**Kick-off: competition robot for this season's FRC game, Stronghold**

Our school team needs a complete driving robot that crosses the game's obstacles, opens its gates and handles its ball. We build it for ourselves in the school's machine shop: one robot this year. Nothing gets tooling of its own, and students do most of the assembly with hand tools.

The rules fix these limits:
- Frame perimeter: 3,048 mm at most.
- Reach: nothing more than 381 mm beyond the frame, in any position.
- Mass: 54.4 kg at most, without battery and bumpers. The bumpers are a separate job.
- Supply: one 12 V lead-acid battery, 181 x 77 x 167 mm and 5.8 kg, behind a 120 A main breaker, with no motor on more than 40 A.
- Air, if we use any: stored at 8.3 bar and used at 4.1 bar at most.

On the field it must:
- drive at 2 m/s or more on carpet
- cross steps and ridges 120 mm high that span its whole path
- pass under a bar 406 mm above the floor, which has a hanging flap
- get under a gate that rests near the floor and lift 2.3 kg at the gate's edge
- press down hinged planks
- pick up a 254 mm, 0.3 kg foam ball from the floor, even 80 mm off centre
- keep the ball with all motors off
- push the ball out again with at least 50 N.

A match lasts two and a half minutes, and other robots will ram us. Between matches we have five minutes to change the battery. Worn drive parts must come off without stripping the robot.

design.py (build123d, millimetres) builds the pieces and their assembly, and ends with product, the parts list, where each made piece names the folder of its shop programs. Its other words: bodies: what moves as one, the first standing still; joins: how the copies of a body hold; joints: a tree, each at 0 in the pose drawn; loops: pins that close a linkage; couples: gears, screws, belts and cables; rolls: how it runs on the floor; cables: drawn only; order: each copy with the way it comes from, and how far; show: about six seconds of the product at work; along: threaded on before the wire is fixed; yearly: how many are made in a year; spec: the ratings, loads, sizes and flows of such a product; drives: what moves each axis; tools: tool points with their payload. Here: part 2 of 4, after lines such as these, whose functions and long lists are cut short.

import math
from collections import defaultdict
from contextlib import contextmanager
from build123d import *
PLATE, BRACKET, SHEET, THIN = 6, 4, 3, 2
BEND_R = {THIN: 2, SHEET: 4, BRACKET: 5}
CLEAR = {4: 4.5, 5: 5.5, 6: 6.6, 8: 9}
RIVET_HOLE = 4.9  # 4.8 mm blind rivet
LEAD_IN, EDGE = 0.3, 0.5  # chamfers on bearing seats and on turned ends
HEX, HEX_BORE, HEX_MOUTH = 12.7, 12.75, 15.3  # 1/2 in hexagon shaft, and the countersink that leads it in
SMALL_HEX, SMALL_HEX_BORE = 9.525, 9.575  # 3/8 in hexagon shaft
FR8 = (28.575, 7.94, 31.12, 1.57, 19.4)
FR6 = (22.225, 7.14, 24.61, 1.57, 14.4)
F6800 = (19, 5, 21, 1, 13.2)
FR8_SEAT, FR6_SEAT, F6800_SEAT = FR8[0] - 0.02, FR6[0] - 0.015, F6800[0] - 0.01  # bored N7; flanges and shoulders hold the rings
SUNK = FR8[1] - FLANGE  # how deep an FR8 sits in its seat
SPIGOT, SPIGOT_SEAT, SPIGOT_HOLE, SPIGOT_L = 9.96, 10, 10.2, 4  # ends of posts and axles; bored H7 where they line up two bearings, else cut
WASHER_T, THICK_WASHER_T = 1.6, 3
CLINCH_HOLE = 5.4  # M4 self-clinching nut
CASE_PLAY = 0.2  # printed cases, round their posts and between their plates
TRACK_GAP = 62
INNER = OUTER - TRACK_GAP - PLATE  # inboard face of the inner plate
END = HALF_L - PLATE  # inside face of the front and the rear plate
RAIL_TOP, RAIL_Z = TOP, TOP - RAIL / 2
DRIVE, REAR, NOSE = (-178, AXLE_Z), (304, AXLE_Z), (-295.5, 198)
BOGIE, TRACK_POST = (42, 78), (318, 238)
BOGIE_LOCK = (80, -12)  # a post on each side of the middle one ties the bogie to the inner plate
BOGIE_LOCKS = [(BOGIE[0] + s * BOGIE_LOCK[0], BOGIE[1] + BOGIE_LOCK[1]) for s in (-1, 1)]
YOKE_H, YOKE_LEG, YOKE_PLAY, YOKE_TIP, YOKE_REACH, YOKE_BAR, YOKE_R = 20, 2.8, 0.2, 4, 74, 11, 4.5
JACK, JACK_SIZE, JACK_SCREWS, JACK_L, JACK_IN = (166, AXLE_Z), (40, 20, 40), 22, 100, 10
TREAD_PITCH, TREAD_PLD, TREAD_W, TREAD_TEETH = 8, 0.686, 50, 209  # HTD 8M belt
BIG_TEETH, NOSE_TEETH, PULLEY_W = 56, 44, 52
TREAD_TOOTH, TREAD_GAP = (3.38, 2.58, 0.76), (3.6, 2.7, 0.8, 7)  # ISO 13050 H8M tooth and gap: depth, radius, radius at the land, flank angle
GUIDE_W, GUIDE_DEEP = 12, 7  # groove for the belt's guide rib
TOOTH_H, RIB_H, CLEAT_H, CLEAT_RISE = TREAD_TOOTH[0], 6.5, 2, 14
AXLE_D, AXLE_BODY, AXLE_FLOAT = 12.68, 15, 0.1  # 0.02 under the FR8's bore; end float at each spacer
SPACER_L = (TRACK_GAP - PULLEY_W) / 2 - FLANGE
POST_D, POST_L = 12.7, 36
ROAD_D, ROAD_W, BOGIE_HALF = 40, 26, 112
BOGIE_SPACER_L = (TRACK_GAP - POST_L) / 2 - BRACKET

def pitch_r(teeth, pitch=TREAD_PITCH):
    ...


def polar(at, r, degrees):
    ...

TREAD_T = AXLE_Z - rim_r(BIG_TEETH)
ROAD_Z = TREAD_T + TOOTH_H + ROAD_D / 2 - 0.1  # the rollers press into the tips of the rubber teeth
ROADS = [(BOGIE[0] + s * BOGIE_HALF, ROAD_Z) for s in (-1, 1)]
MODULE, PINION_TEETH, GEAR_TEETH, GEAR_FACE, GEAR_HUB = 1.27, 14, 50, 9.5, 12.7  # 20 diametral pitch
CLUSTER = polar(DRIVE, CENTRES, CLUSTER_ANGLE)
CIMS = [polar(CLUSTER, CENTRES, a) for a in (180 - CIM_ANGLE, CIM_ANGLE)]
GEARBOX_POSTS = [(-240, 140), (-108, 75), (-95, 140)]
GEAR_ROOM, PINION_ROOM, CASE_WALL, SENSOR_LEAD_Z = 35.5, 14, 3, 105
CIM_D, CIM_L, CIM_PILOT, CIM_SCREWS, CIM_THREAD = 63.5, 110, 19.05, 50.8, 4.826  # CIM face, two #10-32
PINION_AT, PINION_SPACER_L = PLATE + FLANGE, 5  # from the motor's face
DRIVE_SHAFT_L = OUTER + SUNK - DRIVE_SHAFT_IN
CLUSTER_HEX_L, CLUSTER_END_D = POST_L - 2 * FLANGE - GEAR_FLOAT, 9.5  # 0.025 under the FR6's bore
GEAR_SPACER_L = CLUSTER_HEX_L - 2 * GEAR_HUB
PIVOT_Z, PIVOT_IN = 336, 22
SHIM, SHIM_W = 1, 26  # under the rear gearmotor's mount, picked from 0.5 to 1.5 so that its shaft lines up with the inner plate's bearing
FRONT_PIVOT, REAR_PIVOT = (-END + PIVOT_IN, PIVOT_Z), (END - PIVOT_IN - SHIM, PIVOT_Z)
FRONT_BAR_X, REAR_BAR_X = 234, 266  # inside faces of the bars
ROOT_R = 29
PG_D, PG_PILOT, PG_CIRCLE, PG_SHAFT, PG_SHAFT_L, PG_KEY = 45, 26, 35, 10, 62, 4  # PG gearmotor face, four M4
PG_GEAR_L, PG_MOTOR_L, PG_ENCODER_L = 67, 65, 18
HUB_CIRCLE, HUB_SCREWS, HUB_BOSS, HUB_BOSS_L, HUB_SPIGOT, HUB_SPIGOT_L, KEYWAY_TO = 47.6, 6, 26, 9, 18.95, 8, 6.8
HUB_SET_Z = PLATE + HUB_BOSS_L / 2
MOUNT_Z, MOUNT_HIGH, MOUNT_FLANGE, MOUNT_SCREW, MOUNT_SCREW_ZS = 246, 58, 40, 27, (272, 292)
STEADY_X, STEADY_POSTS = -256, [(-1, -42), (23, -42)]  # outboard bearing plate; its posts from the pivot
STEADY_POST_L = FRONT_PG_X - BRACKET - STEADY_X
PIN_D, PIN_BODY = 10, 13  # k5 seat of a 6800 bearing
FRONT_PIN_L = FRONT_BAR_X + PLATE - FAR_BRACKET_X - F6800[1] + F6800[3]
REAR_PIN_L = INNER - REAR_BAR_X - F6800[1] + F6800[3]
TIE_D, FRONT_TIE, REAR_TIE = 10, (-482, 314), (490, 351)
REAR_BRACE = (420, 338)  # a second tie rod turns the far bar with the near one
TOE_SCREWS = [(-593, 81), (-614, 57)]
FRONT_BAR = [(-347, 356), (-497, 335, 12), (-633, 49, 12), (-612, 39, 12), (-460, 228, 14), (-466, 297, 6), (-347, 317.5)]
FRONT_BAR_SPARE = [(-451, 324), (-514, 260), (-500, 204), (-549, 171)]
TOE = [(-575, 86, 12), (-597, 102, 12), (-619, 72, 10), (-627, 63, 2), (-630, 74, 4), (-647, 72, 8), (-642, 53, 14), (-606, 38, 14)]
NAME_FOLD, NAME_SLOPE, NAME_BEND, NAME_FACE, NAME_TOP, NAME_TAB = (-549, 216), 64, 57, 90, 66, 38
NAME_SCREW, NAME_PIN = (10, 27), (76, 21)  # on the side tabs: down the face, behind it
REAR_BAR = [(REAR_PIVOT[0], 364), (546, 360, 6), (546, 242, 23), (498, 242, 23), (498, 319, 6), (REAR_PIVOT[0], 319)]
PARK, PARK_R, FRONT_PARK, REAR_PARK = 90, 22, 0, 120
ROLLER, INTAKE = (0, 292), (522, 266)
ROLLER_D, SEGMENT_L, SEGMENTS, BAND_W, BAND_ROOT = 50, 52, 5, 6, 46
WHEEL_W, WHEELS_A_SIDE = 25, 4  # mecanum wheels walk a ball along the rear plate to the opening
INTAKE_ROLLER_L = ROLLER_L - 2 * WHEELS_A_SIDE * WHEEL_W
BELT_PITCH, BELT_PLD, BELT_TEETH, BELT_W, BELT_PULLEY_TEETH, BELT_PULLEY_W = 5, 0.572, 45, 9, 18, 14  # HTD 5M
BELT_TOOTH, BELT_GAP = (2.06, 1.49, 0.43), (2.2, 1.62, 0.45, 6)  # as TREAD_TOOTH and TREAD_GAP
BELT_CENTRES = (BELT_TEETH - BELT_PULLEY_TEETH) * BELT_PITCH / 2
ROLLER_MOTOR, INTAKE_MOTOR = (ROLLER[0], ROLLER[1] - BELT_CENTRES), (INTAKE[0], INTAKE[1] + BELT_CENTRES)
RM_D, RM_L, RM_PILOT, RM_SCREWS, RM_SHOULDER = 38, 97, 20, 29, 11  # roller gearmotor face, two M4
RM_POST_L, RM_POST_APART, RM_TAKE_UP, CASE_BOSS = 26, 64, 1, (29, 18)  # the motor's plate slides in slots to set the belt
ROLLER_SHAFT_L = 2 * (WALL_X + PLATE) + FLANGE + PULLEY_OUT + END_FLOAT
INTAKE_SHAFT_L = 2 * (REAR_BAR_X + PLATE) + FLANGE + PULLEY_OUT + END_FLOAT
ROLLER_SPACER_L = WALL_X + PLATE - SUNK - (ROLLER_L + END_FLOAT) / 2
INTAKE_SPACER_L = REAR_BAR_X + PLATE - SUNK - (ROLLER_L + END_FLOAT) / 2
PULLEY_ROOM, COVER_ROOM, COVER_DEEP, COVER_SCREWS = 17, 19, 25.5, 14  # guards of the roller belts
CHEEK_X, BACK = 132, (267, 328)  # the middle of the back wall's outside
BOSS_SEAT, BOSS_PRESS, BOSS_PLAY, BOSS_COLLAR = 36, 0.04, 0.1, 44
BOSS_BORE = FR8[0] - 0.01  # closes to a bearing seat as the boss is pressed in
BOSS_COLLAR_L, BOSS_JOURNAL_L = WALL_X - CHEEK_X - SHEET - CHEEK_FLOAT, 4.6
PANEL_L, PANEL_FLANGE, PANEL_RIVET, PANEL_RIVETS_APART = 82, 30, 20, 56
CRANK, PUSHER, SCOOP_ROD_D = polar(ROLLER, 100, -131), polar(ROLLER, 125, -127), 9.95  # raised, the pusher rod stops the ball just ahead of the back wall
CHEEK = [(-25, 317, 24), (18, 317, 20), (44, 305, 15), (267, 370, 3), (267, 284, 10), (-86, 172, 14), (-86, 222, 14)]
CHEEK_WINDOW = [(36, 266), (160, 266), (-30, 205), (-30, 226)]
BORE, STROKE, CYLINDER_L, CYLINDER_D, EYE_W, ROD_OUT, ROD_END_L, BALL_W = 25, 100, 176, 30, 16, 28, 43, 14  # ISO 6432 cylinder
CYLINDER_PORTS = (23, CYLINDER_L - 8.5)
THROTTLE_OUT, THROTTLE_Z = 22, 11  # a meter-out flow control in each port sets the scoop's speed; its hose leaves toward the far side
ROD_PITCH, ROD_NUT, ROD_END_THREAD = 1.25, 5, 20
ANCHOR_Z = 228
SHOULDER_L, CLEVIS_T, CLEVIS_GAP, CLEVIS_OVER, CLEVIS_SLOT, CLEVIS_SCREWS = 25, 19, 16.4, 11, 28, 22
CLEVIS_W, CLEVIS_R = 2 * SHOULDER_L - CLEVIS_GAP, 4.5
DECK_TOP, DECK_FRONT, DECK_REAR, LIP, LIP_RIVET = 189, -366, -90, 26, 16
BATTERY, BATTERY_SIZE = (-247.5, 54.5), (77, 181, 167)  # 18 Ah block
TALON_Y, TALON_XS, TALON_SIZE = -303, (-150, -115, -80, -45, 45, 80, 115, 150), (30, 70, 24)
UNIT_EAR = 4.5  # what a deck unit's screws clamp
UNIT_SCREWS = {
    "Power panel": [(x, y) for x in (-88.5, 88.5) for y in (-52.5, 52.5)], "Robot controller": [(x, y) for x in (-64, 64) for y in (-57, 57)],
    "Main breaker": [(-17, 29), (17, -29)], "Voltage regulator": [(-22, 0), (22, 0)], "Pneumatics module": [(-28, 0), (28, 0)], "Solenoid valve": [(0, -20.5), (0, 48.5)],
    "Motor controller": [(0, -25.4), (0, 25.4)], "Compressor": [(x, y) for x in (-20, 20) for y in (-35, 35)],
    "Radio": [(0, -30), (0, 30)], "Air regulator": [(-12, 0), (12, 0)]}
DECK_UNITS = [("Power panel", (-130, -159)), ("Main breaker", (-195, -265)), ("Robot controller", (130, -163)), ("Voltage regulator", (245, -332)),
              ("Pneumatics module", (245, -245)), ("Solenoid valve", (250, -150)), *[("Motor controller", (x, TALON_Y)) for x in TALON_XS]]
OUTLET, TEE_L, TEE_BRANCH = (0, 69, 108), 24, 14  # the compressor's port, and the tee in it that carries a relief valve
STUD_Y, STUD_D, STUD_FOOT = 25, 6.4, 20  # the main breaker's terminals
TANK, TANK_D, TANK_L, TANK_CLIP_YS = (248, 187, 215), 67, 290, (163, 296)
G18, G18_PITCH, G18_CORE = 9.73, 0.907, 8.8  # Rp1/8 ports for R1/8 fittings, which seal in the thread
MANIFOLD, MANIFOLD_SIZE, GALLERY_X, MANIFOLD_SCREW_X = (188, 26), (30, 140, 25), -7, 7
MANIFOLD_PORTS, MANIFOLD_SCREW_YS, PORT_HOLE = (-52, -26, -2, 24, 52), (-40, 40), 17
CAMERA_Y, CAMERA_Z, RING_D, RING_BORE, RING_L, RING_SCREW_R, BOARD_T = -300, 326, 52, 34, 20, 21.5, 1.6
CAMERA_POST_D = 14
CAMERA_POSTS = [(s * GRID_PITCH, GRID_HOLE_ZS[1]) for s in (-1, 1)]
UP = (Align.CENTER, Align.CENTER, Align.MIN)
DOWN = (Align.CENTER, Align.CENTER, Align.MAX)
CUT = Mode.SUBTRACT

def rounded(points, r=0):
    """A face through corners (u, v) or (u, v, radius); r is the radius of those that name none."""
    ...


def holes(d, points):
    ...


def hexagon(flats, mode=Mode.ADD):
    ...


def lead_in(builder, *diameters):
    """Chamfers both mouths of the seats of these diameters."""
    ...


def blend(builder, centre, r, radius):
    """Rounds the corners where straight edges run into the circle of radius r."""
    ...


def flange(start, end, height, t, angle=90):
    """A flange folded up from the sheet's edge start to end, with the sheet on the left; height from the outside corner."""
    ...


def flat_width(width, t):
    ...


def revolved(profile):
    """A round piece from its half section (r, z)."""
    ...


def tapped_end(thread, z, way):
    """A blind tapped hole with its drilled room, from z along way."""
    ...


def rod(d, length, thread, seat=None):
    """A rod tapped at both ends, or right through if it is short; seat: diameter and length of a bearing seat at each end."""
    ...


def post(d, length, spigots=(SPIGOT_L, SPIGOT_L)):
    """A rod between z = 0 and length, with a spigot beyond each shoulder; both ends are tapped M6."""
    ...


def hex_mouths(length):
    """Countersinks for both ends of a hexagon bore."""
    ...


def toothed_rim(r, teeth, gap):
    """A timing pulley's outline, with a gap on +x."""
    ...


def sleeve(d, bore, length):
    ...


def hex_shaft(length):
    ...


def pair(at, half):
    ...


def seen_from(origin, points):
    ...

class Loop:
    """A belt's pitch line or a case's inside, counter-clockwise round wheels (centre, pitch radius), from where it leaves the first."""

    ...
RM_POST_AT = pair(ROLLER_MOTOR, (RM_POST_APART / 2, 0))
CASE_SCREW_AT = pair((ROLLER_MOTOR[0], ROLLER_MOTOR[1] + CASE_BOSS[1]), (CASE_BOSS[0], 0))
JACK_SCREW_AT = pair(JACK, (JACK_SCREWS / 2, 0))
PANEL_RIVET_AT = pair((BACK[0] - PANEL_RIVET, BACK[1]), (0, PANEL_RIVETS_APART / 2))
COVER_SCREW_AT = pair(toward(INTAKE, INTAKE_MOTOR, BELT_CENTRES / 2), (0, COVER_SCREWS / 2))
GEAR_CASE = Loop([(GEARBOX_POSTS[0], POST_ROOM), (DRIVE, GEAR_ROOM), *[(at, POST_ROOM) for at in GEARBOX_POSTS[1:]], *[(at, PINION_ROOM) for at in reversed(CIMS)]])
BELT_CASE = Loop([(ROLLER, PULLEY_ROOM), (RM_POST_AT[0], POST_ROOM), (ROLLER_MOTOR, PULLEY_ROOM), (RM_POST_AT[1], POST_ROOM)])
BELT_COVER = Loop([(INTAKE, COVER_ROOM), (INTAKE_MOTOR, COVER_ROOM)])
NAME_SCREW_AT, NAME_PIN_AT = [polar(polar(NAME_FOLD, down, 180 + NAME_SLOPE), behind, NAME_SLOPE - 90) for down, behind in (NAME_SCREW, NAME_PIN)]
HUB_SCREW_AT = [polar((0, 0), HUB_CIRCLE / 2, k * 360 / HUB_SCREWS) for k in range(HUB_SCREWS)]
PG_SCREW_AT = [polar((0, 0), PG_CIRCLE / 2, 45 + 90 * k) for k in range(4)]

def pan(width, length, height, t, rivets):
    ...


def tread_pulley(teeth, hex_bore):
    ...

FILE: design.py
def make_drive_pulley():
    return tread_pulley(BIG_TEETH, True)


def make_rear_pulley():
    return tread_pulley(BIG_TEETH, False)


def make_nose_pulley():
    return tread_pulley(NOSE_TEETH, False)


AXLE_SEAT = (AXLE_D, SPACER_L + FR8[1])


def make_pulley_axle():
    return post(AXLE_D, TRACK_GAP)


def make_road_axle():
    return rod(AXLE_BODY, POST_L, 6, AXLE_SEAT)


def make_track_post():
    return post(POST_D, TRACK_GAP)


def make_short_post():
    return post(POST_D, POST_L)


BOGIE_SPIGOT_L = BRACKET + BOGIE_SPACER_L + SPIGOT_L  # through a cheek and a spacer into a plate


def make_bogie_axle():
    return post(POST_D, POST_L, (BOGIE_SPIGOT_L, BOGIE_SPIGOT_L))


def make_bogie_post():
    return post(POST_D, POST_L, (BOGIE_SPIGOT_L, BRACKET - EDGE))


AXLE_SPACER, BEARING_SPACER, HEX_SPACER, BOGIE_SPACER, GEAR_SPACER = (18, 12.7), (18, 13), (19, 15), (15, 10.1), (15, 11.2)  # outside and bore


def make_axle_spacer():
    return sleeve(*AXLE_SPACER, SPACER_L - AXLE_FLOAT)


def make_bearing_spacer():
    """Between the inner rings of an idler pulley's two bearings."""
    return sleeve(*BEARING_SPACER, PULLEY_W - 2 * SUNK)


def make_hex_spacer():
    return sleeve(*HEX_SPACER, SPACER_L)


def make_bogie_spacer():
    return sleeve(*BOGIE_SPACER, BOGIE_SPACER_L)


def make_gear_spacer():
    return sleeve(*GEAR_SPACER, GEAR_SPACER_L)


def make_bogie_cheek():
    drop = BOGIE[1] - ROAD_Z
    half = [(14, 16, 25), (BOGIE_LOCK[0] + 8, BOGIE_LOCK[1] + 12, 15), (BOGIE_HALF + 16, 10 - drop, 10), (BOGIE_HALF + 10, -12 - drop, 10), (BOGIE_HALF - 30, -10 - drop, 30), (20, -26, 40)]
    with BuildPart() as cheek:
        with BuildSketch():
            add(rounded(half + [(-y, z, r) for y, z, r in reversed(half)]))
            holes(SPIGOT_HOLE, seen_from(BOGIE, [BOGIE, *BOGIE_LOCKS]))
            holes(CLEAR[6], seen_from(BOGIE, ROADS))
        extrude(amount=BRACKET)
    return cheek.part


YOKE_HALF, YOKE_NOTCH = TRACK_GAP / 2 - YOKE_PLAY, 18.5
YOKE_NOTCH_Y = (YOKE_NOTCH - AXLE_SPACER[0]) / 2


def yoke_outline():
    half = [(YOKE_HALF, -YOKE_REACH - YOKE_BAR, 3), (YOKE_HALF, -YOKE_TIP, 0), (YOKE_HALF - YOKE_LEG, -YOKE_TIP, 0), (YOKE_HALF - YOKE_LEG, -YOKE_REACH, YOKE_R)]
    return rounded(half + [(-x, y, r) for x, y, r in reversed(half)])


def make_tension_yoke():
    """About the rear axle; its legs pass between the pulley and the plates, and their notches bear on the axle's spacers."""
    with BuildPart() as yoke:
        with BuildSketch():
            add(yoke_outline())
        extrude(amount=YOKE_H / 2, both=True)
        with Locations(Location((0, YOKE_NOTCH_Y, 0), (0, 90, 0))):
            Cylinder(YOKE_NOTCH / 2, TRACK_GAP, mode=CUT)
        with Locations(Location((0, -YOKE_REACH, 0), (90, 0, 0))):
            Cylinder(6 / 2, YOKE_BAR, align=UP, mode=CUT)  # M6
    return yoke.part


def make_tension_block():
    """Stands on the inner plate; the yoke's stud passes through it."""
    with BuildPart() as block:
        Box(*JACK_SIZE, align=UP)
        with Locations(*seen_from(JACK, JACK_SCREW_AT)):
            add(tapped_end(6, 0, 1), mode=CUT)
        with Locations(Location((0, 0, TRACK_GAP / 2), (0, 90, 0))):
            Cylinder(CLEAR[6] / 2, JACK_SIZE[0], mode=CUT)
    return block.part


ROAD_GROOVE = ROAD_D - 2 * (GUIDE_DEEP - TOOTH_H)


def make_road_roller():
    r, groove = ROAD_D / 2, (ROAD_W - GUIDE_W) / 2
    half = [(FR8_SEAT / 2, LEAD_IN), (FR8_SEAT / 2 + LEAD_IN, 0), (r - EDGE, 0), (r, EDGE), (r, groove), (ROAD_GROOVE / 2, groove)]
    return revolved(half + [(x, ROAD_W - z) for x, z in reversed(half)])


def make_drive_shaft():
    return hex_shaft(DRIVE_SHAFT_L)


def make_cluster_shaft():
    """Hexagon between two round ends that run in FR6 bearings."""
    r, length = CLUSTER_END_D / 2, CLUSTER_HEX_L + 2 * FR6[1]
    with BuildPart() as shaft:
        with BuildSketch(Plane.XY.offset(FR6[1])):
            hexagon(SMALL_HEX)
        extrude(amount=CLUSTER_HEX_L)
        add(revolved([(0, 0), (r - EDGE, 0), (r, EDGE), (r, length - EDGE), (r - EDGE, length), (0, length)]))
    return shaft.part


def make_motor_plate():
    # Carries two CIM motors and the cluster shaft, and closes the gearbox
    with BuildPart() as plate:
        with BuildSketch():
            add(GEAR_CASE.face(CASE_WALL))
            holes(CIM_PILOT + 0.05, CIMS)  # CIM pilot
            holes(5.1, [p for at in CIMS for p in pair(at, (CIM_SCREWS / 2, 0))])  # #10-32 clearance
            holes(SPIGOT_SEAT, GEARBOX_POSTS)
            holes(FR6_SEAT, [CLUSTER])  # FR6 bearing seat
        extrude(amount=PLATE)
        lead_in(plate, FR6_SEAT, CIM_PILOT + 0.05, SPIGOT_SEAT)
    return plate.part


def case_wall(inside, wall, high):
    with BuildPart() as case:
        with BuildSketch():
            add(inside.face(wall))
            add(inside.face(0), mode=CUT)
        extrude(amount=high)
    return case.part


def make_gear_case():
    # Closes the gears in between the two plates; a notch in each rim, so that it fits both sides, passes the sensor's lead
    high = POST_L - CASE_PLAY
    with BuildPart() as case:
        add(case_wall(GEAR_CASE, CASE_WALL, high))
        with Locations(*[(GEARBOX_POSTS[2][0], SENSOR_LEAD_Z, z) for z in (0, high)]):
            Box(20, 5, 20, mode=CUT)
    return case.part


# ================================================================ arms
def make_front_bar():
    """Front arm bar about its pivot; the seat takes the hub's spigot on the near side and a bearing on the far side."""
    local = lambda points: seen_from(FRONT_PIVOT, points)
    with BuildPart() as bar:
        with BuildSketch() as outline:
            Circle(ROOT_R)
            add(rounded(local(FRONT_BAR)))
            blend(outline, (0, 0), ROOT_R, 4)
            holes(F6800_SEAT, [(0, 0)])  # F6800 bearing seat
            holes(4, HUB_SCREW_AT + local([NAME_PIN_AT]))  # M4
            holes(CLEAR[4], local(FRONT_BAR_SPARE))
            holes(CLEAR[5], local([FRONT_TIE, NAME_SCREW_AT]))
            holes(CLEAR[6], local(TOE_SCREWS) + [polar((0, 0), PARK_R, FRONT_PARK + PARK)])
        extrude(amount=PLATE)
        lead_in(bar, F6800_SEAT)
    return bar.part


def make_toe():
    origin = TOE_SCREWS[1]
    with BuildPart() as toe:
        with BuildSketch():
            add(rounded(seen_from(origin, TOE)))
            holes(6, seen_from(origin, TOE_SCREWS))  # M6
        extrude(amount=PLATE)
    return toe.part


def make_name_plate():
    """The face lies on z = 0 with y running down it; top and side tabs fold behind it."""
    half = flat_width(2 * FRONT_BAR_X, THIN) / 2
    with BuildPart() as plate:
        with Locations((0, -3, 0)):
            Box(2 * half, NAME_FACE + 3, THIN, align=(Align.CENTER, Align.MIN, Align.MIN))
        add(flange((-half, -3), (half, -3), NAME_TOP, THIN, NAME_BEND))
        add([flange((half, 0), (half, NAME_FACE), NAME_TAB, THIN), flange((-half, NAME_FACE), (-half, 0), NAME_TAB, THIN)])
        with BuildSketch(Plane.YZ):
            for at, thread in ((NAME_SCREW, 5), (NAME_PIN, 4)):
                with Locations(at):
                    Circle(CLEAR[thread] / 2)
        extrude(amount=FRONT_BAR_X, both=True, mode=CUT)
    return plate.part


def make_front_tie_rod():
    return rod(TIE_D, 2 * FRONT_BAR_X, 5)


def rear_bar(near):
    local = lambda points: seen_from(REAR_PIVOT, points)
    with BuildPart() as bar:
        with BuildSketch() as outline:
            with Locations(Rot(0, 0, 180)):
                Circle(ROOT_R)
            add(rounded(local(REAR_BAR)))
            blend(outline, (0, 0), ROOT_R, 4)
            holes(CLEAR[6], local([REAR_TIE, REAR_BRACE]))
            holes(CLEAR[4], local(pair(REAR_TIE, (24, 0))))
            holes(FR8_SEAT, local([INTAKE]))  # FR8 bearing seat
            if near:
                holes(F6800_SEAT, [(0, 0)])  # the hub's spigot
                holes(4, HUB_SCREW_AT)  # M4
            else:
                holes(CLEAR[5], [(0, 0)])
                holes(CLEAR[6], [polar((0, 0), PARK_R, REAR_PARK - PARK)])
                holes(RM_PILOT + 0.1, local([INTAKE_MOTOR]))
                holes(CLEAR[4], local(pair(INTAKE_MOTOR, (RM_SCREWS / 2, 0)) + COVER_SCREW_AT))
        extrude(amount=PLATE)
        lead_in(bar, FR8_SEAT, F6800_SEAT, RM_PILOT + 0.1)
    return bar.part


def make_rear_near_bar():
    return rear_bar(True)


def make_rear_far_bar():
    return rear_bar(False)


def make_rear_tie_rod():
    return rod(POST_D, 2 * REAR_BAR_X, 6)


HUB_PROFILE = [(PG_SHAFT / 2, -HUB_SPIGOT_L), (HUB_SPIGOT / 2 - EDGE, -HUB_SPIGOT_L), (HUB_SPIGOT / 2, EDGE - HUB_SPIGOT_L), (HUB_SPIGOT / 2, 0), (ROOT_R - EDGE, 0), (ROOT_R, EDGE),
               (ROOT_R, PLATE - EDGE), (ROOT_R - EDGE, PLATE), (HUB_BOSS / 2, PLATE), (HUB_BOSS / 2, PLATE + HUB_BOSS_L - EDGE), (HUB_BOSS / 2 - EDGE, PLATE + HUB_BOSS_L), (PG_SHAFT / 2, PLATE + HUB_BOSS_L)]


def make_arm_hub():
    """The flange's face against the bar is z = 0; keyway and set screw lie toward +x."""
    with BuildPart() as hub:
        add(revolved(HUB_PROFILE))
        lead_in(hub, PG_SHAFT)
        Box(KEYWAY_TO, PG_KEY, 60, align=(Align.MIN, Align.CENTER, Align.CENTER), mode=CUT)  # DIN 6885 keyway
        with Locations(*[(z, y) for y, z in HUB_SCREW_AT]):
            Cylinder(CLEAR[4] / 2, 2 * PLATE, mode=CUT)
        with Locations(Location((PG_SHAFT / 2, 0, HUB_SET_Z), (0, 90, 0))):
            Cylinder(4 / 2, HUB_BOSS / 2 - PG_SHAFT / 2, align=UP, mode=CUT)  # M4
    return hub.part


def pin_profile(length):
    return [(PIN_BODY / 2 - EDGE, 0), (PIN_BODY / 2, EDGE), (PIN_BODY / 2, length), (PIN_D / 2, length), (PIN_D / 2, length + F6800[1] - EDGE), (PIN_D / 2 - EDGE, length + F6800[1])]


def pivot_pin(length):
    return revolved([(5 / 2, 0), *pin_profile(length), (5 / 2, length + F6800[1])])  # tapped M5 right through


def make_front_pivot_pin():
    return pivot_pin(FRONT_PIN_L)


def make_rear_pivot_pin():
    return pivot_pin(REAR_PIN_L)


def arm_bracket(motor):
    """A bracket about the arm's pivot, whose flange bolts to the end plate on its +x side."""
    edge, low = PIVOT_IN - BEND_R[BRACKET] - BRACKET, MOUNT_Z - PIVOT_Z
    if motor:
        outline = [(edge, low), (edge, -26, 4), (PIVOT_IN, -18, 6), (PIVOT_IN, 23, 10), (-23, 23, 10), (-23, -22, 10), (-34, -34, 8), (-34, -54, 8), (-8, low, 6)]
    else:
        outline = [(edge, low), (edge, -26, 4), (PIVOT_IN, -18, 6), (PIVOT_IN, 27, 21), (-32, 27, 24), (-32, -54, 8), (-8, low, 6)]
    with BuildPart() as bracket:
        with BuildSketch():
            add(rounded(outline))
            if motor:
                holes(PG_PILOT + 0.2, [(0, 0)])
                holes(CLEAR[4], PG_SCREW_AT)
                holes(CLEAR[5], [(-y, z) for y, z in STEADY_POSTS])
            else:
                holes(CLEAR[5], [(0, 0)])
                holes(18, [(0, -20)])
                holes(CLEAR[6], [polar((0, 0), PARK_R, 180 - FRONT_PARK)])
        extrude(amount=BRACKET)
        add(flange((edge, low), (edge, low + MOUNT_HIGH), MOUNT_FLANGE, BRACKET))
        with BuildSketch(Plane.YZ.offset(PIVOT_IN)):
            with Locations(*[(z - PIVOT_Z, MOUNT_SCREW) for z in MOUNT_SCREW_ZS]):
                Circle(CLEAR[5] / 2)
        extrude(amount=-BRACKET, mode=CUT)
    return bracket.part


def make_motor_mount():
    return arm_bracket(True)


def make_mount_shim():
    with BuildPart() as shim:
        with BuildSketch():
            RectangleRounded(SHIM_W, MOUNT_HIGH, 2, align=(Align.CENTER, Align.MIN))
            holes(CLEAR[5], [(0, z - MOUNT_Z) for z in MOUNT_SCREW_ZS])
        extrude(amount=SHIM)
    return shim.part


def make_pivot_bracket():
    return arm_bracket(False)


def make_steady_plate():
    """Carries the outboard bearing of the front gearmotor's shaft."""
    with BuildPart() as plate:
        with BuildSketch():
            add(rounded([(-15, 19), (-15, -52), (32, -52), (32, -34), (24, -24), (24, 19)], 3))
            holes(F6800_SEAT, [(0, 0)])  # F6800 bearing seat
            holes(CLEAR[5], STEADY_POSTS)
        extrude(amount=BRACKET)
        lead_in(plate, F6800_SEAT)
    return plate.part


def make_steady_post():
    return rod(TIE_D, STEADY_POST_L, 5)


# ================================================================ rollers and scoop
BAND_ZS = (SEGMENT_L / 4, 3 * SEGMENT_L / 4)


def make_roller_segment():
    r = ROLLER_D / 2
    grooves = [(x, z + s * BAND_W / 2) for z in BAND_ZS for x, s in ((r, -1), (BAND_ROOT / 2, -1), (BAND_ROOT / 2, 1), (r, 1))]
    with BuildPart() as segment:
        add(revolved([(0, 0), (r - LEAD_IN, 0), (r, LEAD_IN), *grooves, (r, SEGMENT_L - LEAD_IN), (r - LEAD_IN, SEGMENT_L), (0, SEGMENT_L)]))
        with BuildSketch():
            hexagon(HEX_BORE)
        extrude(amount=SEGMENT_L, mode=CUT)
        add(hex_mouths(SEGMENT_L), mode=CUT)
    return segment.part


def make_roller_shaft():
    return hex_shaft(ROLLER_SHAFT_L)


def make_intake_shaft():
    return hex_shaft(INTAKE_SHAFT_L)


def make_roller_spacer():
    return sleeve(*HEX_SPACER, ROLLER_SPACER_L)


def tube(d, bore, length):
    return revolved([(bore / 2, 0), (d / 2, 0), (d / 2, length), (bore / 2, length)])


def make_intake_spacer():
    return tube(*HEX_SPACER, INTAKE_SPACER_L)


def make_roller_motor_plate():
    with BuildPart() as plate:
        with BuildSketch():
            top = RAIL_TOP - MANIFOLD_SIZE[2] - 1 - ROLLER_MOTOR[1]
            add(rounded([(-43, -7), (-10, -21), (10, -21), (43, -7), (39, 22), (22, top, 2), (-22, top, 2), (-39, 22)], 8))
            holes(RM_PILOT + 0.2, [(0, 0)])
            holes(CLEAR[4], pair((0, 0), (RM_SCREWS / 2, 0)))
            for points, screw in ((RM_POST_AT, 6), (CASE_SCREW_AT, 4)):
                with Locations(*seen_from(ROLLER_MOTOR, points)):
                    SlotCenterToCenter(2 * RM_TAKE_UP, CLEAR[screw], rotation=90, mode=CUT)
        extrude(amount=BRACKET)
    return plate.part


def make_roller_motor_post():
    return rod(POST_D, RM_POST_L, 6)


def make_belt_case():
    # Half the guard round the ball roller's belt: it slides in from the side between the wall and the motor's plate, once the belt is set
    high = RM_POST_L - CASE_PLAY
    with BuildPart() as case:
        add(case_wall(BELT_CASE, THIN, high))
        split(bisect_by=Plane.YZ.offset(CASE_PLAY / 2))
        with Locations(CASE_SCREW_AT[1]):
            Cylinder(5, high, align=UP)
            Cylinder(3.4 / 2, high, align=UP, mode=CUT)  # pilot of a 4.2 tapping screw
    return case.part


def make_belt_cover():
    # Over the intake's belt; its two bosses stand inside the belt's loop
    with BuildPart() as cover:
        add(case_wall(BELT_COVER, THIN, COVER_DEEP))
        with BuildSketch(Plane.XY.offset(COVER_DEEP)):
            add(BELT_COVER.face(THIN))
        extrude(amount=THIN)
        chamfer(cover.edges().group_by(Axis.Z)[-1], EDGE)
        with Locations(*COVER_SCREW_AT):
            Cylinder(5, COVER_DEEP, align=UP)
            Cylinder(3.4 / 2, 14, align=UP, mode=CUT)  # pilot of a 4.2 tapping screw
    return cover.part


BOSS_L = PLATE + BOSS_COLLAR_L + BOSS_JOURNAL_L


def make_scoop_boss():
    """Pressed into the wall (z = 0 is the wall's outside): holds the roller's bearing inside and carries the scoop's cheek outside."""
    bore, seat, journal, collar = BOSS_BORE / 2, (BOSS_SEAT + BOSS_PRESS) / 2, (BOSS_SEAT - BOSS_PLAY) / 2, PLATE + BOSS_COLLAR_L
    return revolved([(bore, LEAD_IN), (bore + LEAD_IN, 0), (seat - EDGE, 0), (seat, EDGE), (seat, PLATE), (BOSS_COLLAR / 2, PLATE), (BOSS_COLLAR / 2, collar), (journal, collar),
                     (journal, BOSS_L - EDGE), (journal - EDGE, BOSS_L), (bore, BOSS_L)])


def make_scoop_cheek():
    local = lambda points: seen_from(ROLLER, points)
    with BuildPart() as cheek:
        with BuildSketch():
            add(rounded(local(CHEEK)))
            add(rounded(local(CHEEK_WINDOW), 10), mode=CUT)
            holes(BOSS_SEAT, [(0, 0)])
            holes(RIVET_HOLE, local(PANEL_RIVET_AT))
            holes(CLEAR[5], local([CRANK, PUSHER]))
        extrude(amount=SHEET)
        lead_in(cheek, BOSS_SEAT)
    return cheek.part


def make_scoop_panel():
    return pan(2 * CHEEK_X, PANEL_L, PANEL_FLANGE, BRACKET, [((PANEL_L + s * PANEL_RIVETS_APART) / 2, PANEL_RIVET) for s in (-1, 1)])


def make_scoop_rod():
    return rod(SCOOP_ROD_D, 2 * CHEEK_X, 5)


CRANK_SPACER, CRANK_SPACER_L = (14, 11), CHEEK_X - BALL_W / 2


def make_crank_spacer():
    return tube(*CRANK_SPACER, CRANK_SPACER_L)


CLEVIS_PIN_Z = ANCHOR_Z - DECK_TOP
CLEVIS_H = CLEVIS_PIN_Z + CLEVIS_OVER


def clevis_outline():
    w, gap = CLEVIS_W / 2, CLEVIS_GAP / 2
    half = [(w, 0, 0), (w, CLEVIS_H - 1, 0), (w - 1, CLEVIS_H, 0), (gap + 1, CLEVIS_H, 0), (gap, CLEVIS_H - 1, 0), (gap, CLEVIS_H - CLEVIS_SLOT, CLEVIS_R)]
    return rounded(half + [(-x, z, r) for x, z, r in reversed(half)])


def make_cylinder_clevis():
    # Takes the ISO 6432 cylinder's rear eye on an 8 mm shoulder screw
    with BuildPart() as clevis:
        with BuildSketch(Plane.XZ):
            add(clevis_outline())
        extrude(amount=CLEVIS_T / 2, both=True)
        with Locations(Location((0, 0, CLEVIS_PIN_Z), (0, 90, 0))):
            Cylinder(8 / 2, CLEVIS_W / 2, align=UP, mode=CUT)
            Cylinder(6 / 2, CLEVIS_W / 2, align=DOWN, mode=CUT)  # M6
        with Locations(*pair((0, 0), (CLEVIS_SCREWS / 2, 0))):
            add(tapped_end(5, 0, 1), mode=CUT)
    return clevis.part


PORT_DEEP, PORT_DRILLED, GALLERY_Z = 8, 12, -13


def make_air_manifold():
    """The top face is z = 0; five Rp1/8 ports meet a gallery that is drilled and tapped from both ends."""
    with BuildPart() as block:
        Box(*MANIFOLD_SIZE, align=DOWN)
        with Locations(Location((GALLERY_X, 0, GALLERY_Z), (90, 0, 0))):
            Cylinder(G18_CORE / 2, MANIFOLD_SIZE[1], mode=CUT)
        with Locations(*[Location((GALLERY_X, s * MANIFOLD_SIZE[1] / 2, GALLERY_Z), (s * 90, 0, 0)) for s in (-1, 1)]):
            Cylinder(G18 / 2, PORT_DEEP, align=UP, mode=CUT)
        with Locations(*[(GALLERY_X, y) for y in MANIFOLD_PORTS]):
            Cylinder(G18 / 2, PORT_DEEP, align=DOWN, mode=CUT)
            Cylinder(G18_CORE / 2, PORT_DRILLED, align=DOWN, mode=CUT)
        with Locations(*[(MANIFOLD_SCREW_X, y) for y in MANIFOLD_SCREW_YS]):
            Cylinder(4 / 2, MANIFOLD_SIZE[2], align=DOWN, mode=CUT)  # M4
    return block.part


def make_camera_mount():
    """Hood for the camera and seat of the ring light; z runs forward from the camera's flange."""
    posts, post_l = seen_from((0, CAMERA_Z), CAMERA_POSTS), END + CAMERA_Y
    x, y = posts[1]
    with BuildPart() as mount:
        with BuildSketch():
            add(rounded([(-x - 11, y - 8), (x + 11, y - 8), (x + 6, y + 10), (18, -14), (-18, -14), (-x - 6, y + 10)], 5))
        extrude(amount=PLATE)
        Cylinder(RING_D / 2, RING_L, align=UP)
        with Locations(*posts):
            Cylinder(CAMERA_POST_D / 2, post_l, align=UP)
        Cylinder(RING_BORE / 2, RING_L, align=UP, mode=CUT)
        with Locations(*[(*at, post_l) for at in posts]):
            Cylinder(3.4 / 2, 14, align=DOWN, mode=CUT)  # pilot of a 4.2 tapping screw
        with Locations(*pair((0, 0), (RING_SCREW_R, 0))):
            Cylinder(2.3 / 2, RING_L, align=UP, mode=CUT)  # pilots of 2.9 tapping screws, from both faces
    return mount.part


def make_ring_light():
    with BuildPart() as board:
        with BuildSketch():
            Circle(RING_D / 2)
            holes(RING_BORE, [(0, 0)])
            holes(3.2, pair((0, 0), (RING_SCREW_R, 0)))
        extrude(amount=BOARD_T)
    return board.part


# ================================================================ bought parts, modelled simply
def make_button_screw(d, length):
    head, high, key = {4: (7.6, 2.2, 2.5), CIM_THREAD: (9.2, 2.6, 3.2), 5: (9.5, 2.75, 3), 6: (10.5, 3.3, 4)}[d]  # ISO 7380
    with BuildPart() as screw:
        with BuildSketch(Plane.XZ):
            with BuildLine():
                Polyline((0.62 * key, high), (0, high), (0, -length), (d / 2 - 0.5, -length), (d / 2, 0.5 - length), (d / 2, 0), (head / 2, 0), (head / 2, 0.15 * high))
                RadiusArc((head / 2, 0.15 * high), (0.62 * key, high), -0.62 * head)
            make_face()
        revolve(axis=Axis.Z)
        with BuildSketch(Plane.XY.offset(high)):
            hexagon(key)
        extrude(amount=-0.6 * high, mode=CUT)
    return screw.part


def make_flange_screw(length):
    with BuildPart() as screw:  # ISO 7380-2 M6
        add([make_button_screw(6, length), revolved([(0, 0), (6.8, 0), (6.8, 0.8), (5, 1.2), (0, 1.2)])])
    return screw.part


def make_cap_screw(length):
    with BuildPart() as screw:  # ISO 4762 M4
        add(revolved([(0, -length), (1.6, -length), (2, 0.5 - length), (2, 0), (3.5, 0), (3.5, 3.6), (3.15, 4), (0, 4)]))
        with BuildSketch(Plane.XY.offset(4)):
            hexagon(3)
        extrude(amount=-2.2, mode=CUT)
    return screw.part


def make_set_screw():
    with BuildPart() as screw:  # ISO 4026 M4x6
        add(revolved([(0, -6), (1.55, -6), (2, -5.5), (2, 0), (0, 0)]))
        with BuildSketch():
            hexagon(2)
        extrude(amount=-2, mode=CUT)
    return screw.part


def make_tapping_screw(d, length, head, high):
    with BuildPart() as screw:
        add(revolved([(0, -length), (0.1 * d, -length), (d / 2, 0.8 * d - length), (d / 2, 0), (head / 2, 0), (head / 2, 0.58 * high), (0.32 * head, high), (0, high)]))
        with Locations(Location((0, 0, high)), Location((0, 0, high), (0, 0, 90))):
            Box(head / 2, d / 5, high / 2, align=DOWN, mode=CUT)
    return screw.part


def make_shoulder_screw():
    with BuildPart() as screw:
        add(revolved([(0, -SHOULDER_L - 9), (2.5, -SHOULDER_L - 9), (3, -SHOULDER_L - 8.5), (3, -SHOULDER_L), (3.98, -SHOULDER_L), (3.98, 0), (6.5, 0), (6.5, 5.5), (0, 5.5)]))
        with BuildSketch(Plane.XY.offset(5.5)):
            hexagon(4)
        extrude(amount=-3, mode=CUT)
    return screw.part


def make_lock_nut():
    with BuildPart() as nut:  # ISO 7040 M5
        with BuildSketch():
            hexagon(8)
        extrude(amount=4.7)
        Cylinder(3.7, 6.2, align=UP)
        Cylinder(2.5, 6.2, align=UP, mode=CUT)
    return nut.part


def make_nut(d, flats, high):
    with BuildPart() as nut:
        with BuildSketch():
            hexagon(flats)
            holes(d, [(0, 0)])
        extrude(amount=high)
    return nut.part


def make_jack_stud():
    return revolved([(0, -JACK_L), (3 - EDGE, -JACK_L), (3, EDGE - JACK_L), (3, -EDGE), (3 - EDGE, 0), (0, 0)])  # M6 threaded rod

def make_pinion_spacer():
    return tube(12, 8.2, PINION_SPACER_L)


def make_pinion_clip():
    return revolved([(3.98, 0.9), (5.5, 0), (7.5, 0), (7.5, 0.4), (5.5, 0.4), (3.98, 1.3)])  # its teeth bite into the 8 mm shaft


def make_clinch_nut():
    return revolved([(2, -0.9), (CLINCH_HOLE / 2, -0.9), (CLINCH_HOLE / 2, 0), (3.95, 0), (3.95, 2), (2, 2)])


T_NECK, T_FOOT, T_STUD = -0.3, -5.5, 14  # from the rail's top face


def t_head():
    half = [(3, T_NECK), (3, -2), (5.5, -2), (5.5, -4), (4, T_FOOT)]
    with BuildPart() as head:
        with BuildSketch(Plane.YZ):
            Polygon(*[(-y, z) for y, z in half], *reversed(half), align=None)
        extrude(amount=6, both=True)
    return head.part


def make_t_nut():
    with BuildPart() as nut:
        add(t_head())
        Cylinder(5 / 2, -T_FOOT, align=DOWN, mode=CUT)
    return nut.part


def make_t_bolt():
    with BuildPart() as bolt:
        add([t_head(), revolved([(0, T_NECK), (2.5, T_NECK), (2.5, T_STUD - 0.5), (2, T_STUD), (0, T_STUD)])])
    return bolt.part


def make_large_washer():
    return tube(18, 6.4, WASHER_T)  # ISO 7093 M6


def make_thick_washer():
    return tube(17, 6.4, THICK_WASHER_T)  # DIN 7349 M6; it bridges an axle's slot


def make_blind_rivet(grip):
    return revolved([(1.4, 2), (3.2, 1.65), (5, 0.7), (5, 0), (2.4, 0), (2.4, -grip), (3.4, -grip - 0.4), (3.5, -grip - 2), (2.6, -grip - 4.8), (0, -grip - 4.8), (0, 0.6), (1.4, 0.6)])


def make_bearing_outer(sizes):
    """The flange's underside lies on z = 0, the ring below it."""
    d, wide, collar, thick, inner = sizes
    low, r = thick - wide, inner / 2 + 0.05
    return revolved([(r, low + 0.4), (d / 2 - 2, low + 0.4), (d / 2 - 2, low), (d / 2 - 0.3, low), (d / 2, low + 0.3), (d / 2, 0), (collar / 2, 0), (collar / 2, thick), (d / 2 - 2, thick), (d / 2 - 2, thick - 0.4), (r, thick - 0.4)])


def make_bearing_inner(sizes, bore, hexagonal=False):
    with BuildPart() as ring:
        with BuildSketch(Plane.XY.offset(sizes[3])):
            Circle(sizes[4] / 2)
            hexagon(bore, CUT) if hexagonal else holes(bore, [(0, 0)])
        extrude(amount=-sizes[1])
    return ring.part


def make_gear(teeth, bore):
    """20 degree involute gear with a tooth on +x and a boss on each face; bore: across a hexagon's flats, or None for the CIM's keyed 8 mm."""
    r = MODULE * teeth / 2
    base, tip, root = r * math.cos(math.radians(20)), r + MODULE, r - 1.25 * MODULE
    involute = lambda radius: math.tan(a := math.acos(min(base / radius, 1))) - a
    half = lambda radius: math.degrees((math.pi * MODULE / 2 - 0.1) / (2 * r) + involute(r) - involute(radius))
    foot, edges = max(base, root + 0.3), []
    for k in range(teeth):
        at = lambda radius, side, k=k: polar((0, 0), radius, k * 360 / teeth + side * half(radius))
        edges += [Edge.make_line(at(root, -1), at(foot, -1)), Edge.make_three_point_arc(at(foot, -1), at(r, -1), at(tip, -1)), Edge.make_line(at(tip, -1), at(tip, 1)),
                  Edge.make_three_point_arc(at(tip, 1), at(r, 1), at(foot, 1)), Edge.make_line(at(foot, 1), at(root, 1)), Edge.make_line(at(root, 1), at(root, -1, k + 1))]
    with BuildPart() as gear:
        with BuildSketch(Plane.XY.offset((GEAR_HUB - GEAR_FACE) / 2)):
            add(Face(Wire(edges)))
        extrude(amount=GEAR_FACE)
        Cylinder(9.5 if bore == HEX_BORE else 7, GEAR_HUB, align=UP)
        with BuildSketch():
            if bore:
                hexagon(bore)
            else:
                Circle(8.02 / 2)  # slides on the shaft and its key
                Rectangle(5, 2, align=(Align.MIN, Align.CENTER))
        extrude(amount=GEAR_HUB, mode=CUT)
    return gear.part


def make_cim_motor():
    r = CIM_D / 2
    with BuildPart() as motor:
        add(revolved([(4.05, 2.5), (CIM_PILOT / 2 - 0.3, 2.5), (CIM_PILOT / 2, 2.2), (CIM_PILOT / 2, 0), (r - 1, 0), (r, -1), (r, -9), (r - 0.4, -9.4), (r, -9.8), (r, 12 - CIM_L), (r - 0.4, 11.6 - CIM_L),
                      (r, 11.2 - CIM_L), (r, 2 - CIM_L), (r - 2, -CIM_L), (0, -CIM_L), (0, 4 - CIM_L), (4.05, 4 - CIM_L), (4.05, 14 - CIM_L), (20.5, 14 - CIM_L), (20.5, -14), (4.05, -14)]))
        with Locations(*pair((0, 0), (CIM_SCREWS / 2, 0))):
            Cylinder(CIM_THREAD / 2, 9.5, align=DOWN, mode=CUT)
    return motor.part


def make_cim_rotor():
    with BuildPart() as rotor:
        add(revolved([(0, 35.6), (3.5, 35.6), (4, 35.1), (4, -14.2), (20, -14.2), (20, 14.2 - CIM_L), (4, 14.2 - CIM_L), (4, 4.2 - CIM_L), (0, 4.2 - CIM_L)]))
        with Locations((0, 0, PINION_AT)):
            add(make_pinion_key(), mode=CUT)
    return rotor.part


def make_pinion_key():
    with BuildPart() as key:
        with Locations((2.9, 0, GEAR_HUB / 2)):
            Box(2, 2, 12, align=(Align.MIN, Align.CENTER, Align.CENTER))
    return key.part


def make_pg_gearbox():
    r = PG_D / 2
    with BuildPart() as gearbox:
        add(revolved([(5.05, 2), (PG_PILOT / 2 - 0.3, 2), (PG_PILOT / 2, 1.7), (PG_PILOT / 2, 0), (r - 0.5, 0), (r, -0.5), (r, -10), (r - 0.5, -10.5), (r, -11), (r, 8 - PG_GEAR_L), (r - 0.5, 7.5 - PG_GEAR_L),
                      (r, 7 - PG_GEAR_L), (r, -PG_GEAR_L), (0, -PG_GEAR_L), (0, -24), (12.2, -24), (12.2, -16), (5.05, -16)]))
        with Locations(*PG_SCREW_AT):
            Cylinder(2, 8, align=DOWN, mode=CUT)
    return gearbox.part


def make_pg_motor():
    top, end = -PG_GEAR_L, -PG_GEAR_L - PG_MOTOR_L
    return revolved([(0, top), (21, top), (21, top - 2), (23, top - 2), (23, end + 18), (22, end + 18), (22, end + 1), (21, end), (0, end)])


def make_pg_encoder():
    top, end = -PG_GEAR_L - PG_MOTOR_L, -PG_GEAR_L - PG_MOTOR_L - PG_ENCODER_L
    return revolved([(0, top), (21, top), (21, top - 6), (19.5, top - 6), (19.5, top - 9), (21, top - 9), (21, top - 12), (16, top - 12), (16, end + 1), (15, end), (0, end)])


def make_pg_shaft():
    with BuildPart() as shaft:
        add(revolved([(0, PG_SHAFT_L), (4.5, PG_SHAFT_L), (5, PG_SHAFT_L - 0.5), (5, -16.1), (12, -16.1), (12, -23.9), (0, -23.9)]))
        with Locations((2.5, 0, 28)):
            Box(PG_KEY, PG_KEY, 20, align=(Align.MIN, Align.CENTER, Align.MIN))  # DIN 6885 key, fitted as sold
    return shaft.part


def make_roller_gearmotor():
    r = RM_D / 2
    with BuildPart() as motor:
        add(revolved([(8.05, 2), (RM_PILOT / 2 - 0.3, 2), (RM_PILOT / 2, 1.7), (RM_PILOT / 2, 0), (r - 0.5, 0), (r, -0.5), (r, -40), (r - 1, -40), (r - 1, -44), (r, -44), (r, 14 - RM_L), (r - 1, 14 - RM_L),
                      (r - 1, 1 - RM_L), (r - 2, -RM_L), (0, -RM_L), (0, -20), (11.2, -20), (11.2, -14), (8.05, -14)]))
        with Locations(*pair((0, 0), (RM_SCREWS / 2, 0))):
            Cylinder(2, 8, align=DOWN, mode=CUT)
    return motor.part


def make_roller_gearmotor_shaft():
    end = RM_SHOULDER + BELT_PULLEY_W
    with BuildPart() as shaft:
        add(revolved([(0, RM_SHOULDER), (8, RM_SHOULDER), (8, -14.1), (11, -14.1), (11, -19.9), (0, -19.9)]))
        with BuildSketch(Plane.XY.offset(RM_SHOULDER)):
            hexagon(HEX)
        extrude(amount=BELT_PULLEY_W)
        add(tapped_end(6, end, -1), mode=CUT)
    return shaft.part


def make_belt_pulley():
    r = pitch_r(BELT_PULLEY_TEETH, BELT_PITCH) - BELT_PLD
    with BuildPart() as pulley:
        with BuildSketch():
            add(toothed_rim(r, BELT_PULLEY_TEETH, BELT_GAP))
        extrude(amount=BELT_PULLEY_W)
        with Locations((0, 0, 0), (0, 0, BELT_PULLEY_W - 1.5)):
            Cylinder(r + 2.2, 1.5, align=UP)
        with BuildSketch():
            hexagon(HEX_BORE)
        extrude(amount=BELT_PULLEY_W, mode=CUT)
    return pulley.part


TREAD = Loop([(DRIVE, pitch_r(BIG_TEETH)), (REAR, pitch_r(BIG_TEETH)), (NOSE, pitch_r(NOSE_TEETH))])
ROLLER_BELT = Loop([((x, 0), pitch_r(BELT_PULLEY_TEETH, BELT_PITCH)) for x in (0, BELT_CENTRES)])


def make_tread_belt():
    back, w = TREAD_T - TREAD_PLD, TREAD_W / 2 + 1
    with BuildPart() as groove:  # one gap of the herringbone back
        with BuildSketch(Plane.XZ):
            Polygon(*[(u + s * TREAD_PITCH / 4, s * v) for s in (1, -1) for u, v in ((CLEAT_RISE / 2, -w), (-CLEAT_RISE / 2, 0), (CLEAT_RISE / 2, w))], align=None)
        extrude(amount=2 * CLEAT_H)
    with BuildPart() as belt:
        with BuildSketch():
            add(TREAD.face(back))
        extrude(amount=TREAD_W / 2, both=True)
        stations = [TREAD.at(k * TREAD.length / TREAD_TEETH, back - CLEAT_H) for k in range(TREAD_TEETH)]
        with Locations(*[Location(at, heading) for at, heading in stations]):
            add(groove.part, mode=CUT)
        teeth = TREAD.toothed(TREAD_TEETH, 0.03 - TREAD_PLD, TREAD_TOOTH)
        for s in (-1, 1):
            extrude(teeth.moved(Pos(0, 0, s * (GUIDE_W / 2 - 0.5))), amount=TREAD_W, dir=(0, 0, s), mode=CUT)
        extrude(TREAD.face(-TREAD_PLD - RIB_H), amount=GUIDE_W, both=True, mode=CUT)
    return belt.part


def make_roller_belt():
    with BuildPart() as belt:
        with BuildSketch():
            add(ROLLER_BELT.face(1.17))
            add(ROLLER_BELT.toothed(BELT_TEETH, 0.04 - BELT_PLD, BELT_TOOTH), mode=CUT)
        extrude(amount=BELT_W / 2, both=True)
    return belt.part


def make_roller_band():
    return tube(ROLLER_D, BAND_ROOT, BAND_W)


def make_intake_roller():
    with BuildPart() as roller:
        with BuildSketch():
            Circle(ROLLER_D / 2)
            with PolarLocations(ROLLER_D / 2, 12):
                Circle(2, mode=CUT)
            hexagon(HEX_BORE, CUT)
        extrude(amount=INTAKE_ROLLER_L / 2, both=True)
    return roller.part


def make_mecanum_wheel(hand):
    # Eight rubber rollers at 45 degrees, right-handed (1) or left-handed (-1); they turn on their pins as sold
    half = [(0, -WHEEL_W / 2), (22, -WHEEL_W / 2), (22, 2.5 - WHEEL_W / 2), (14, 2.5 - WHEEL_W / 2)]
    barrel = revolved([(0, -13), (2.8, -13), (4.5, -6), (5, 0), (4.5, 6), (2.8, 13), (0, 13)])
    with BuildPart() as wheel:
        add(revolved(half + [(r, -z) for r, z in reversed(half)]))
        with PolarLocations(ROLLER_D / 2 - 5, 8):
            add(barrel, rotation=(-45 * hand, 0, 0))
        with BuildSketch():
            hexagon(HEX_BORE)
        extrude(amount=WHEEL_W, both=True, mode=CUT)
    return wheel.part


def make_cylinder_body():
    """The rear eye is the origin, the rod points to +z, the ports to -y."""
    r, cap = CYLINDER_D / 2, 17
    with BuildPart() as body:
        add(revolved([(0, 12), (r, 12), (r, 12 + cap), (13.25, 12 + cap), (13.25, CYLINDER_L - cap), (r, CYLINDER_L - cap), (r, CYLINDER_L), (11, CYLINDER_L), (11, CYLINDER_L + 22), (5.05, CYLINDER_L + 22),
                      (5.05, CYLINDER_L - cap), (BORE / 2, CYLINDER_L - cap), (BORE / 2, 12 + cap), (0, 12 + cap)]))
        with BuildSketch(Plane.YZ):
            add(rounded([(-12, 12), (-12, -12, 12), (12, -12, 12), (12, 12)]))
            holes(8, [(0, 0)])
        extrude(amount=EYE_W / 2, both=True)
        for z in CYLINDER_PORTS:
            with Locations(Location((0, -r, z), (90, 0, 0))):
                Cylinder(G18 / 2, 7, align=DOWN, mode=CUT)
    return body.part


def make_cylinder_rod():
    low, high, tip = 29.1, CYLINDER_L - 17 - STROKE - 0.1, CYLINDER_L + ROD_OUT + 22
    return revolved([(0, low), (BORE / 2 - 0.1, low), (BORE / 2 - 0.1, high), (5, high), (5, tip - 0.7), (4.3, tip), (0, tip)])


def make_rod_end():
    with BuildPart() as eye:
        with Locations(Rot(0, 90, 0)):
            Cylinder(13, 10.5)
        add(revolved([(0, -10), (5, -10), (7.5, -18), (7.5, 6.5 - ROD_END_L), (8.5, 6.5 - ROD_END_L), (8.5, -ROD_END_L), (5, -ROD_END_L), (5, ROD_END_THREAD - ROD_END_L), (0, ROD_END_THREAD - ROD_END_L)]))
        with Locations(Rot(0, 90, 0)):
            Sphere(9.55, mode=CUT)
    return eye.part


def make_rod_end_ball():
    with BuildPart() as ball:
        Sphere(9.5)
        Box(20, 20, BALL_W, mode=Mode.INTERSECT)
        Cylinder(TIE_D / 2, BALL_W, mode=CUT)
    return ball.part


UNIT_THREAD = 7


def housing(name, size, corner, blocks=(), recesses=(), studs=()):
    """A unit on z = 0, screwed from above on the deck and from below elsewhere; blocks and recesses are (x, y, z, w, l, h), studs (x, y, d, top)."""
    with BuildPart() as unit:
        with BuildSketch():
            RectangleRounded(size[0], size[1], corner)
        extrude(amount=size[2])
        for boxes, mode in ((blocks, Mode.ADD), (recesses, CUT)):
            for *at, w, l, h in boxes:
                with Locations(tuple(at)):
                    Box(w, l, h, align=UP, mode=mode)
        for x, y, d, top in studs:
            with Locations((x, y)):
                Cylinder(d / 2, top, align=UP)
        if name in dict(DECK_UNITS):
            with Locations(*[(*at, size[2]) for at in UNIT_SCREWS[name]]):
                CounterBoreHole(CLEAR[4] / 2, 4.2, size[2] - UNIT_EAR)
        else:
            with Locations(*UNIT_SCREWS[name]):
                Cylinder(2, UNIT_THREAD, align=UP, mode=CUT)
    return unit.part


def make_motor_controller():
    return housing("Motor controller", TALON_SIZE, 4, recesses=[(x, 0, 19, 2.5, 70, 5) for x in (-9, -3, 3, 9)])


def make_power_panel():
    breakers = [(x, y, 20, 16, 28, 18) for x in range(-46, 75, 24) for y in (-22, 22)]
    return housing("Power panel", (193, 121, 20), 8, [*breakers, (-76, 0, 20, 30, 56, 10), *[(13, y, 20, 140, 14, 6) for y in (-51, 51)]])


def make_main_breaker():
    return housing("Main breaker", (49, 73, STUD_FOOT), 6, [(0, 0, STUD_FOOT, 40, 26, 11)], studs=[*[(0, s * STUD_Y, STUD_D, 33) for s in (-1, 1)], (10, 0, 10, 35)])


def make_stud_boot():
    with BuildPart() as boot:
        Cylinder(9, 16, align=UP)
        fillet(boot.edges().group_by(Axis.Z)[-1], 3)
        Cylinder(STUD_D / 2 - 0.1, 13, align=UP, mode=CUT)  # grips the stud
        with Locations((STUD_D / 2 - 1, 0, 0)):
            Box(9, 9, 11, align=(Align.MIN, Align.CENTER, Align.MIN), mode=CUT)  # the lead's way out
    return boot.part


def make_robot_controller():
    sockets = [(0, -58, 22, 110, 10, 8), (0, 58, 22, 110, 10, 8), (-60, 0, 22, 10, 80, 8), (60, 0, 22, 10, 80, 8), (0, 10, 24, 50, 9, 6)]
    return housing("Robot controller", (146, 143, 30), 10, recesses=sockets)


def make_voltage_regulator():
    return housing("Voltage regulator", (56, 52, 16), 4, [(0, y, 16, 40, 8, 4) for y in (-20, 20)])


def make_pneumatics_module():
    return housing("Pneumatics module", (69, 57, 16), 4, [(0, y, 16, 54, 8, 4) for y in (-22, 22)])


def make_solenoid_valve():
    return housing("Solenoid valve", (22, 110, 27), 2, [(0, -40, 27, 20, 26, 10)], studs=[(0, y, 12, 42) for y in (-8, 14, 36)])


def make_compressor():
    with BuildPart() as compressor:
        add(housing("Compressor", (54, 90, 10), 4))
        with Locations(Location((0, 0, 35), (90, 0, 0))):
            Cylinder(27, 140)
        with Locations((0, 46, 40)):
            Cylinder(17, 62, align=UP)
        with Locations(*[(0, 46, z) for z in range(70, 100, 7)]):
            Box(46, 46, 3, align=UP)  # cooling fins
        with Locations((0, 46, 101)):
            Box(46, 46, 14, align=UP)
        with Locations(Location(OUTLET, (90, 0, 0))):
            Cylinder(G18 / 2, UNIT_THREAD, align=UP, mode=CUT)
    return compressor.part


def make_radio():
    return housing("Radio", (70, 95, 23), 12, recesses=[(x, 25, 22, 2, 30, 1) for x in range(-20, 21, 8)])


def make_air_regulator():
    return housing("Air regulator", (40, 40, 42), 3, [(0, y, 8, 14, 14, 14) for y in (-27, 27)], studs=[(0, 28, 12, 34), (24, 0, 25, 38)])


def terminal(s):
    """The foot of the battery's minus (-1) or plus (1) terminal."""
    w, l, h = BATTERY_SIZE
    return w / 2 - 12, s * (l / 2 - 15), h - 14


def make_battery():
    w, l, h = BATTERY_SIZE
    with BuildPart() as battery:
        with BuildSketch():
            RectangleRounded(w, l, 3)
        extrude(amount=h)
        with Locations(terminal(-1), terminal(1)):
            Box(24, 30, 14, align=UP, mode=CUT)
            Box(3, 12, 13, align=UP)
    return battery.part


def make_terminal_boot():
    with BuildPart() as boot:
        with Locations((2, 0, 0)):
            Box(18, 20, 15, align=UP)
        fillet(boot.edges().group_by(Axis.Z)[-1], 2)
        Box(2.8, 12, 13, align=UP, mode=CUT)  # grips the terminal
        Box(12, 9, 12, align=(Align.MIN, Align.CENTER, Align.MIN), mode=CUT)  # the lead's way out
    return boot.part


def make_air_tank():
    r, l = TANK_D / 2, TANK_L / 2
    with BuildPart() as tank:
        Cylinder(r, TANK_L - 28)
        fillet(tank.edges().filter_by(GeomType.CIRCLE), 24)
        Cylinder(8, TANK_L)
        with Locations(*[Location((0, 0, s * (l - 7)), (-90, 0, 0)) for s in (-1, 1)]):
            Cylinder(6, 22, align=UP)  # push-in elbows
    return tank.part


def make_tank_clip():
    with BuildPart() as clip:
        with BuildSketch():
            Circle(TANK_D / 2 + 3)
            Rectangle(INNER - TANK[0], 20, align=(Align.MIN, Align.CENTER))
            holes(TANK_D, [(0, 0)])
            Rectangle(TANK_D, 56, align=(Align.MAX, Align.CENTER), mode=CUT)
        extrude(amount=8, both=True)
        with Locations(Location((INNER - TANK[0], 0, 0), (0, 90, 0))):
            Cylinder(2.5, 7, align=DOWN, mode=CUT)
    return clip.part


PORT_THREAD = 6


def port_part(profile, bore=0):
    """An air fitting with an R1/8 thread below z = 0."""
    return revolved([(bore / 2, -PORT_THREAD), (G18 / 2 - 0.5, -PORT_THREAD), (G18 / 2, 0.5 - PORT_THREAD), (G18 / 2, 0), *profile, (bore / 2, profile[-1][1])])


def make_push_in_fitting():
    return port_part([(7, 0), (7, 5), (5.9, 5), (5.9, 16.5), (5, 16.5), (5, 19)], 4.5)


def make_flow_control():
    with BuildPart() as control:
        add(port_part([(7, 0), (7, 18), (4.5, 18), (4.5, 21), (6, 21), (6, 28)]))
        with Locations(Location((0, 0, THROTTLE_Z), (0, 90, 0))):
            Cylinder(5.9, THROTTLE_OUT, align=UP)
            Cylinder(2.25, THROTTLE_OUT, align=UP, mode=CUT)
        with Locations((0, 0, -PORT_THREAD)):
            Cylinder(2.5, PORT_THREAD + THROTTLE_Z + 3, align=UP, mode=CUT)
    return control.part


TEE_PORTS = [Location((0, 0, TEE_L)), Location((0, -TEE_BRANCH, TEE_L / 2), (90, 0, 0))]


def make_outlet_tee():
    with BuildPart() as tee:
        add(port_part([(7, 0), (7, TEE_L)]))
        with Locations(TEE_PORTS[1]):
            Cylinder(6.5, TEE_BRANCH, align=DOWN)
        with Locations(*TEE_PORTS):
            Cylinder(G18 / 2, UNIT_THREAD, align=DOWN, mode=CUT)
        with Locations(TEE_PORTS[1]):
            Cylinder(2, TEE_BRANCH, align=DOWN, mode=CUT)
        Cylinder(2.5, 2 * TEE_L, mode=CUT)
    return tee.part


def make_port_plug():
    return port_part([(7, 0), (7, 3)])


def make_relief_valve():
    return port_part([(7.5, 0), (7.5, 9), (6, 9), (6, 20), (4, 20), (4, 25)])


def make_pressure_gauge():
    return port_part([(6, 0), (6, 8), (12.5, 8), (12.5, 19), (11.5, 19), (11.5, 18)])


def make_pressure_switch():
    return port_part([(7.5, 0), (7.5, 8), (5, 8), (5, 22), (15, 24), (15, 46), (12, 49)])


def make_vent_valve():
    return port_part([(7, 0), (7, 5), (9, 5), (9, 14), (2.5, 14), (2.5, 19)])


def make_vent_knob():
    return revolved([(0, 19), (2.5, 19), (2.5, 14), (8, 14), (8, 20), (6, 22), (0, 22)])
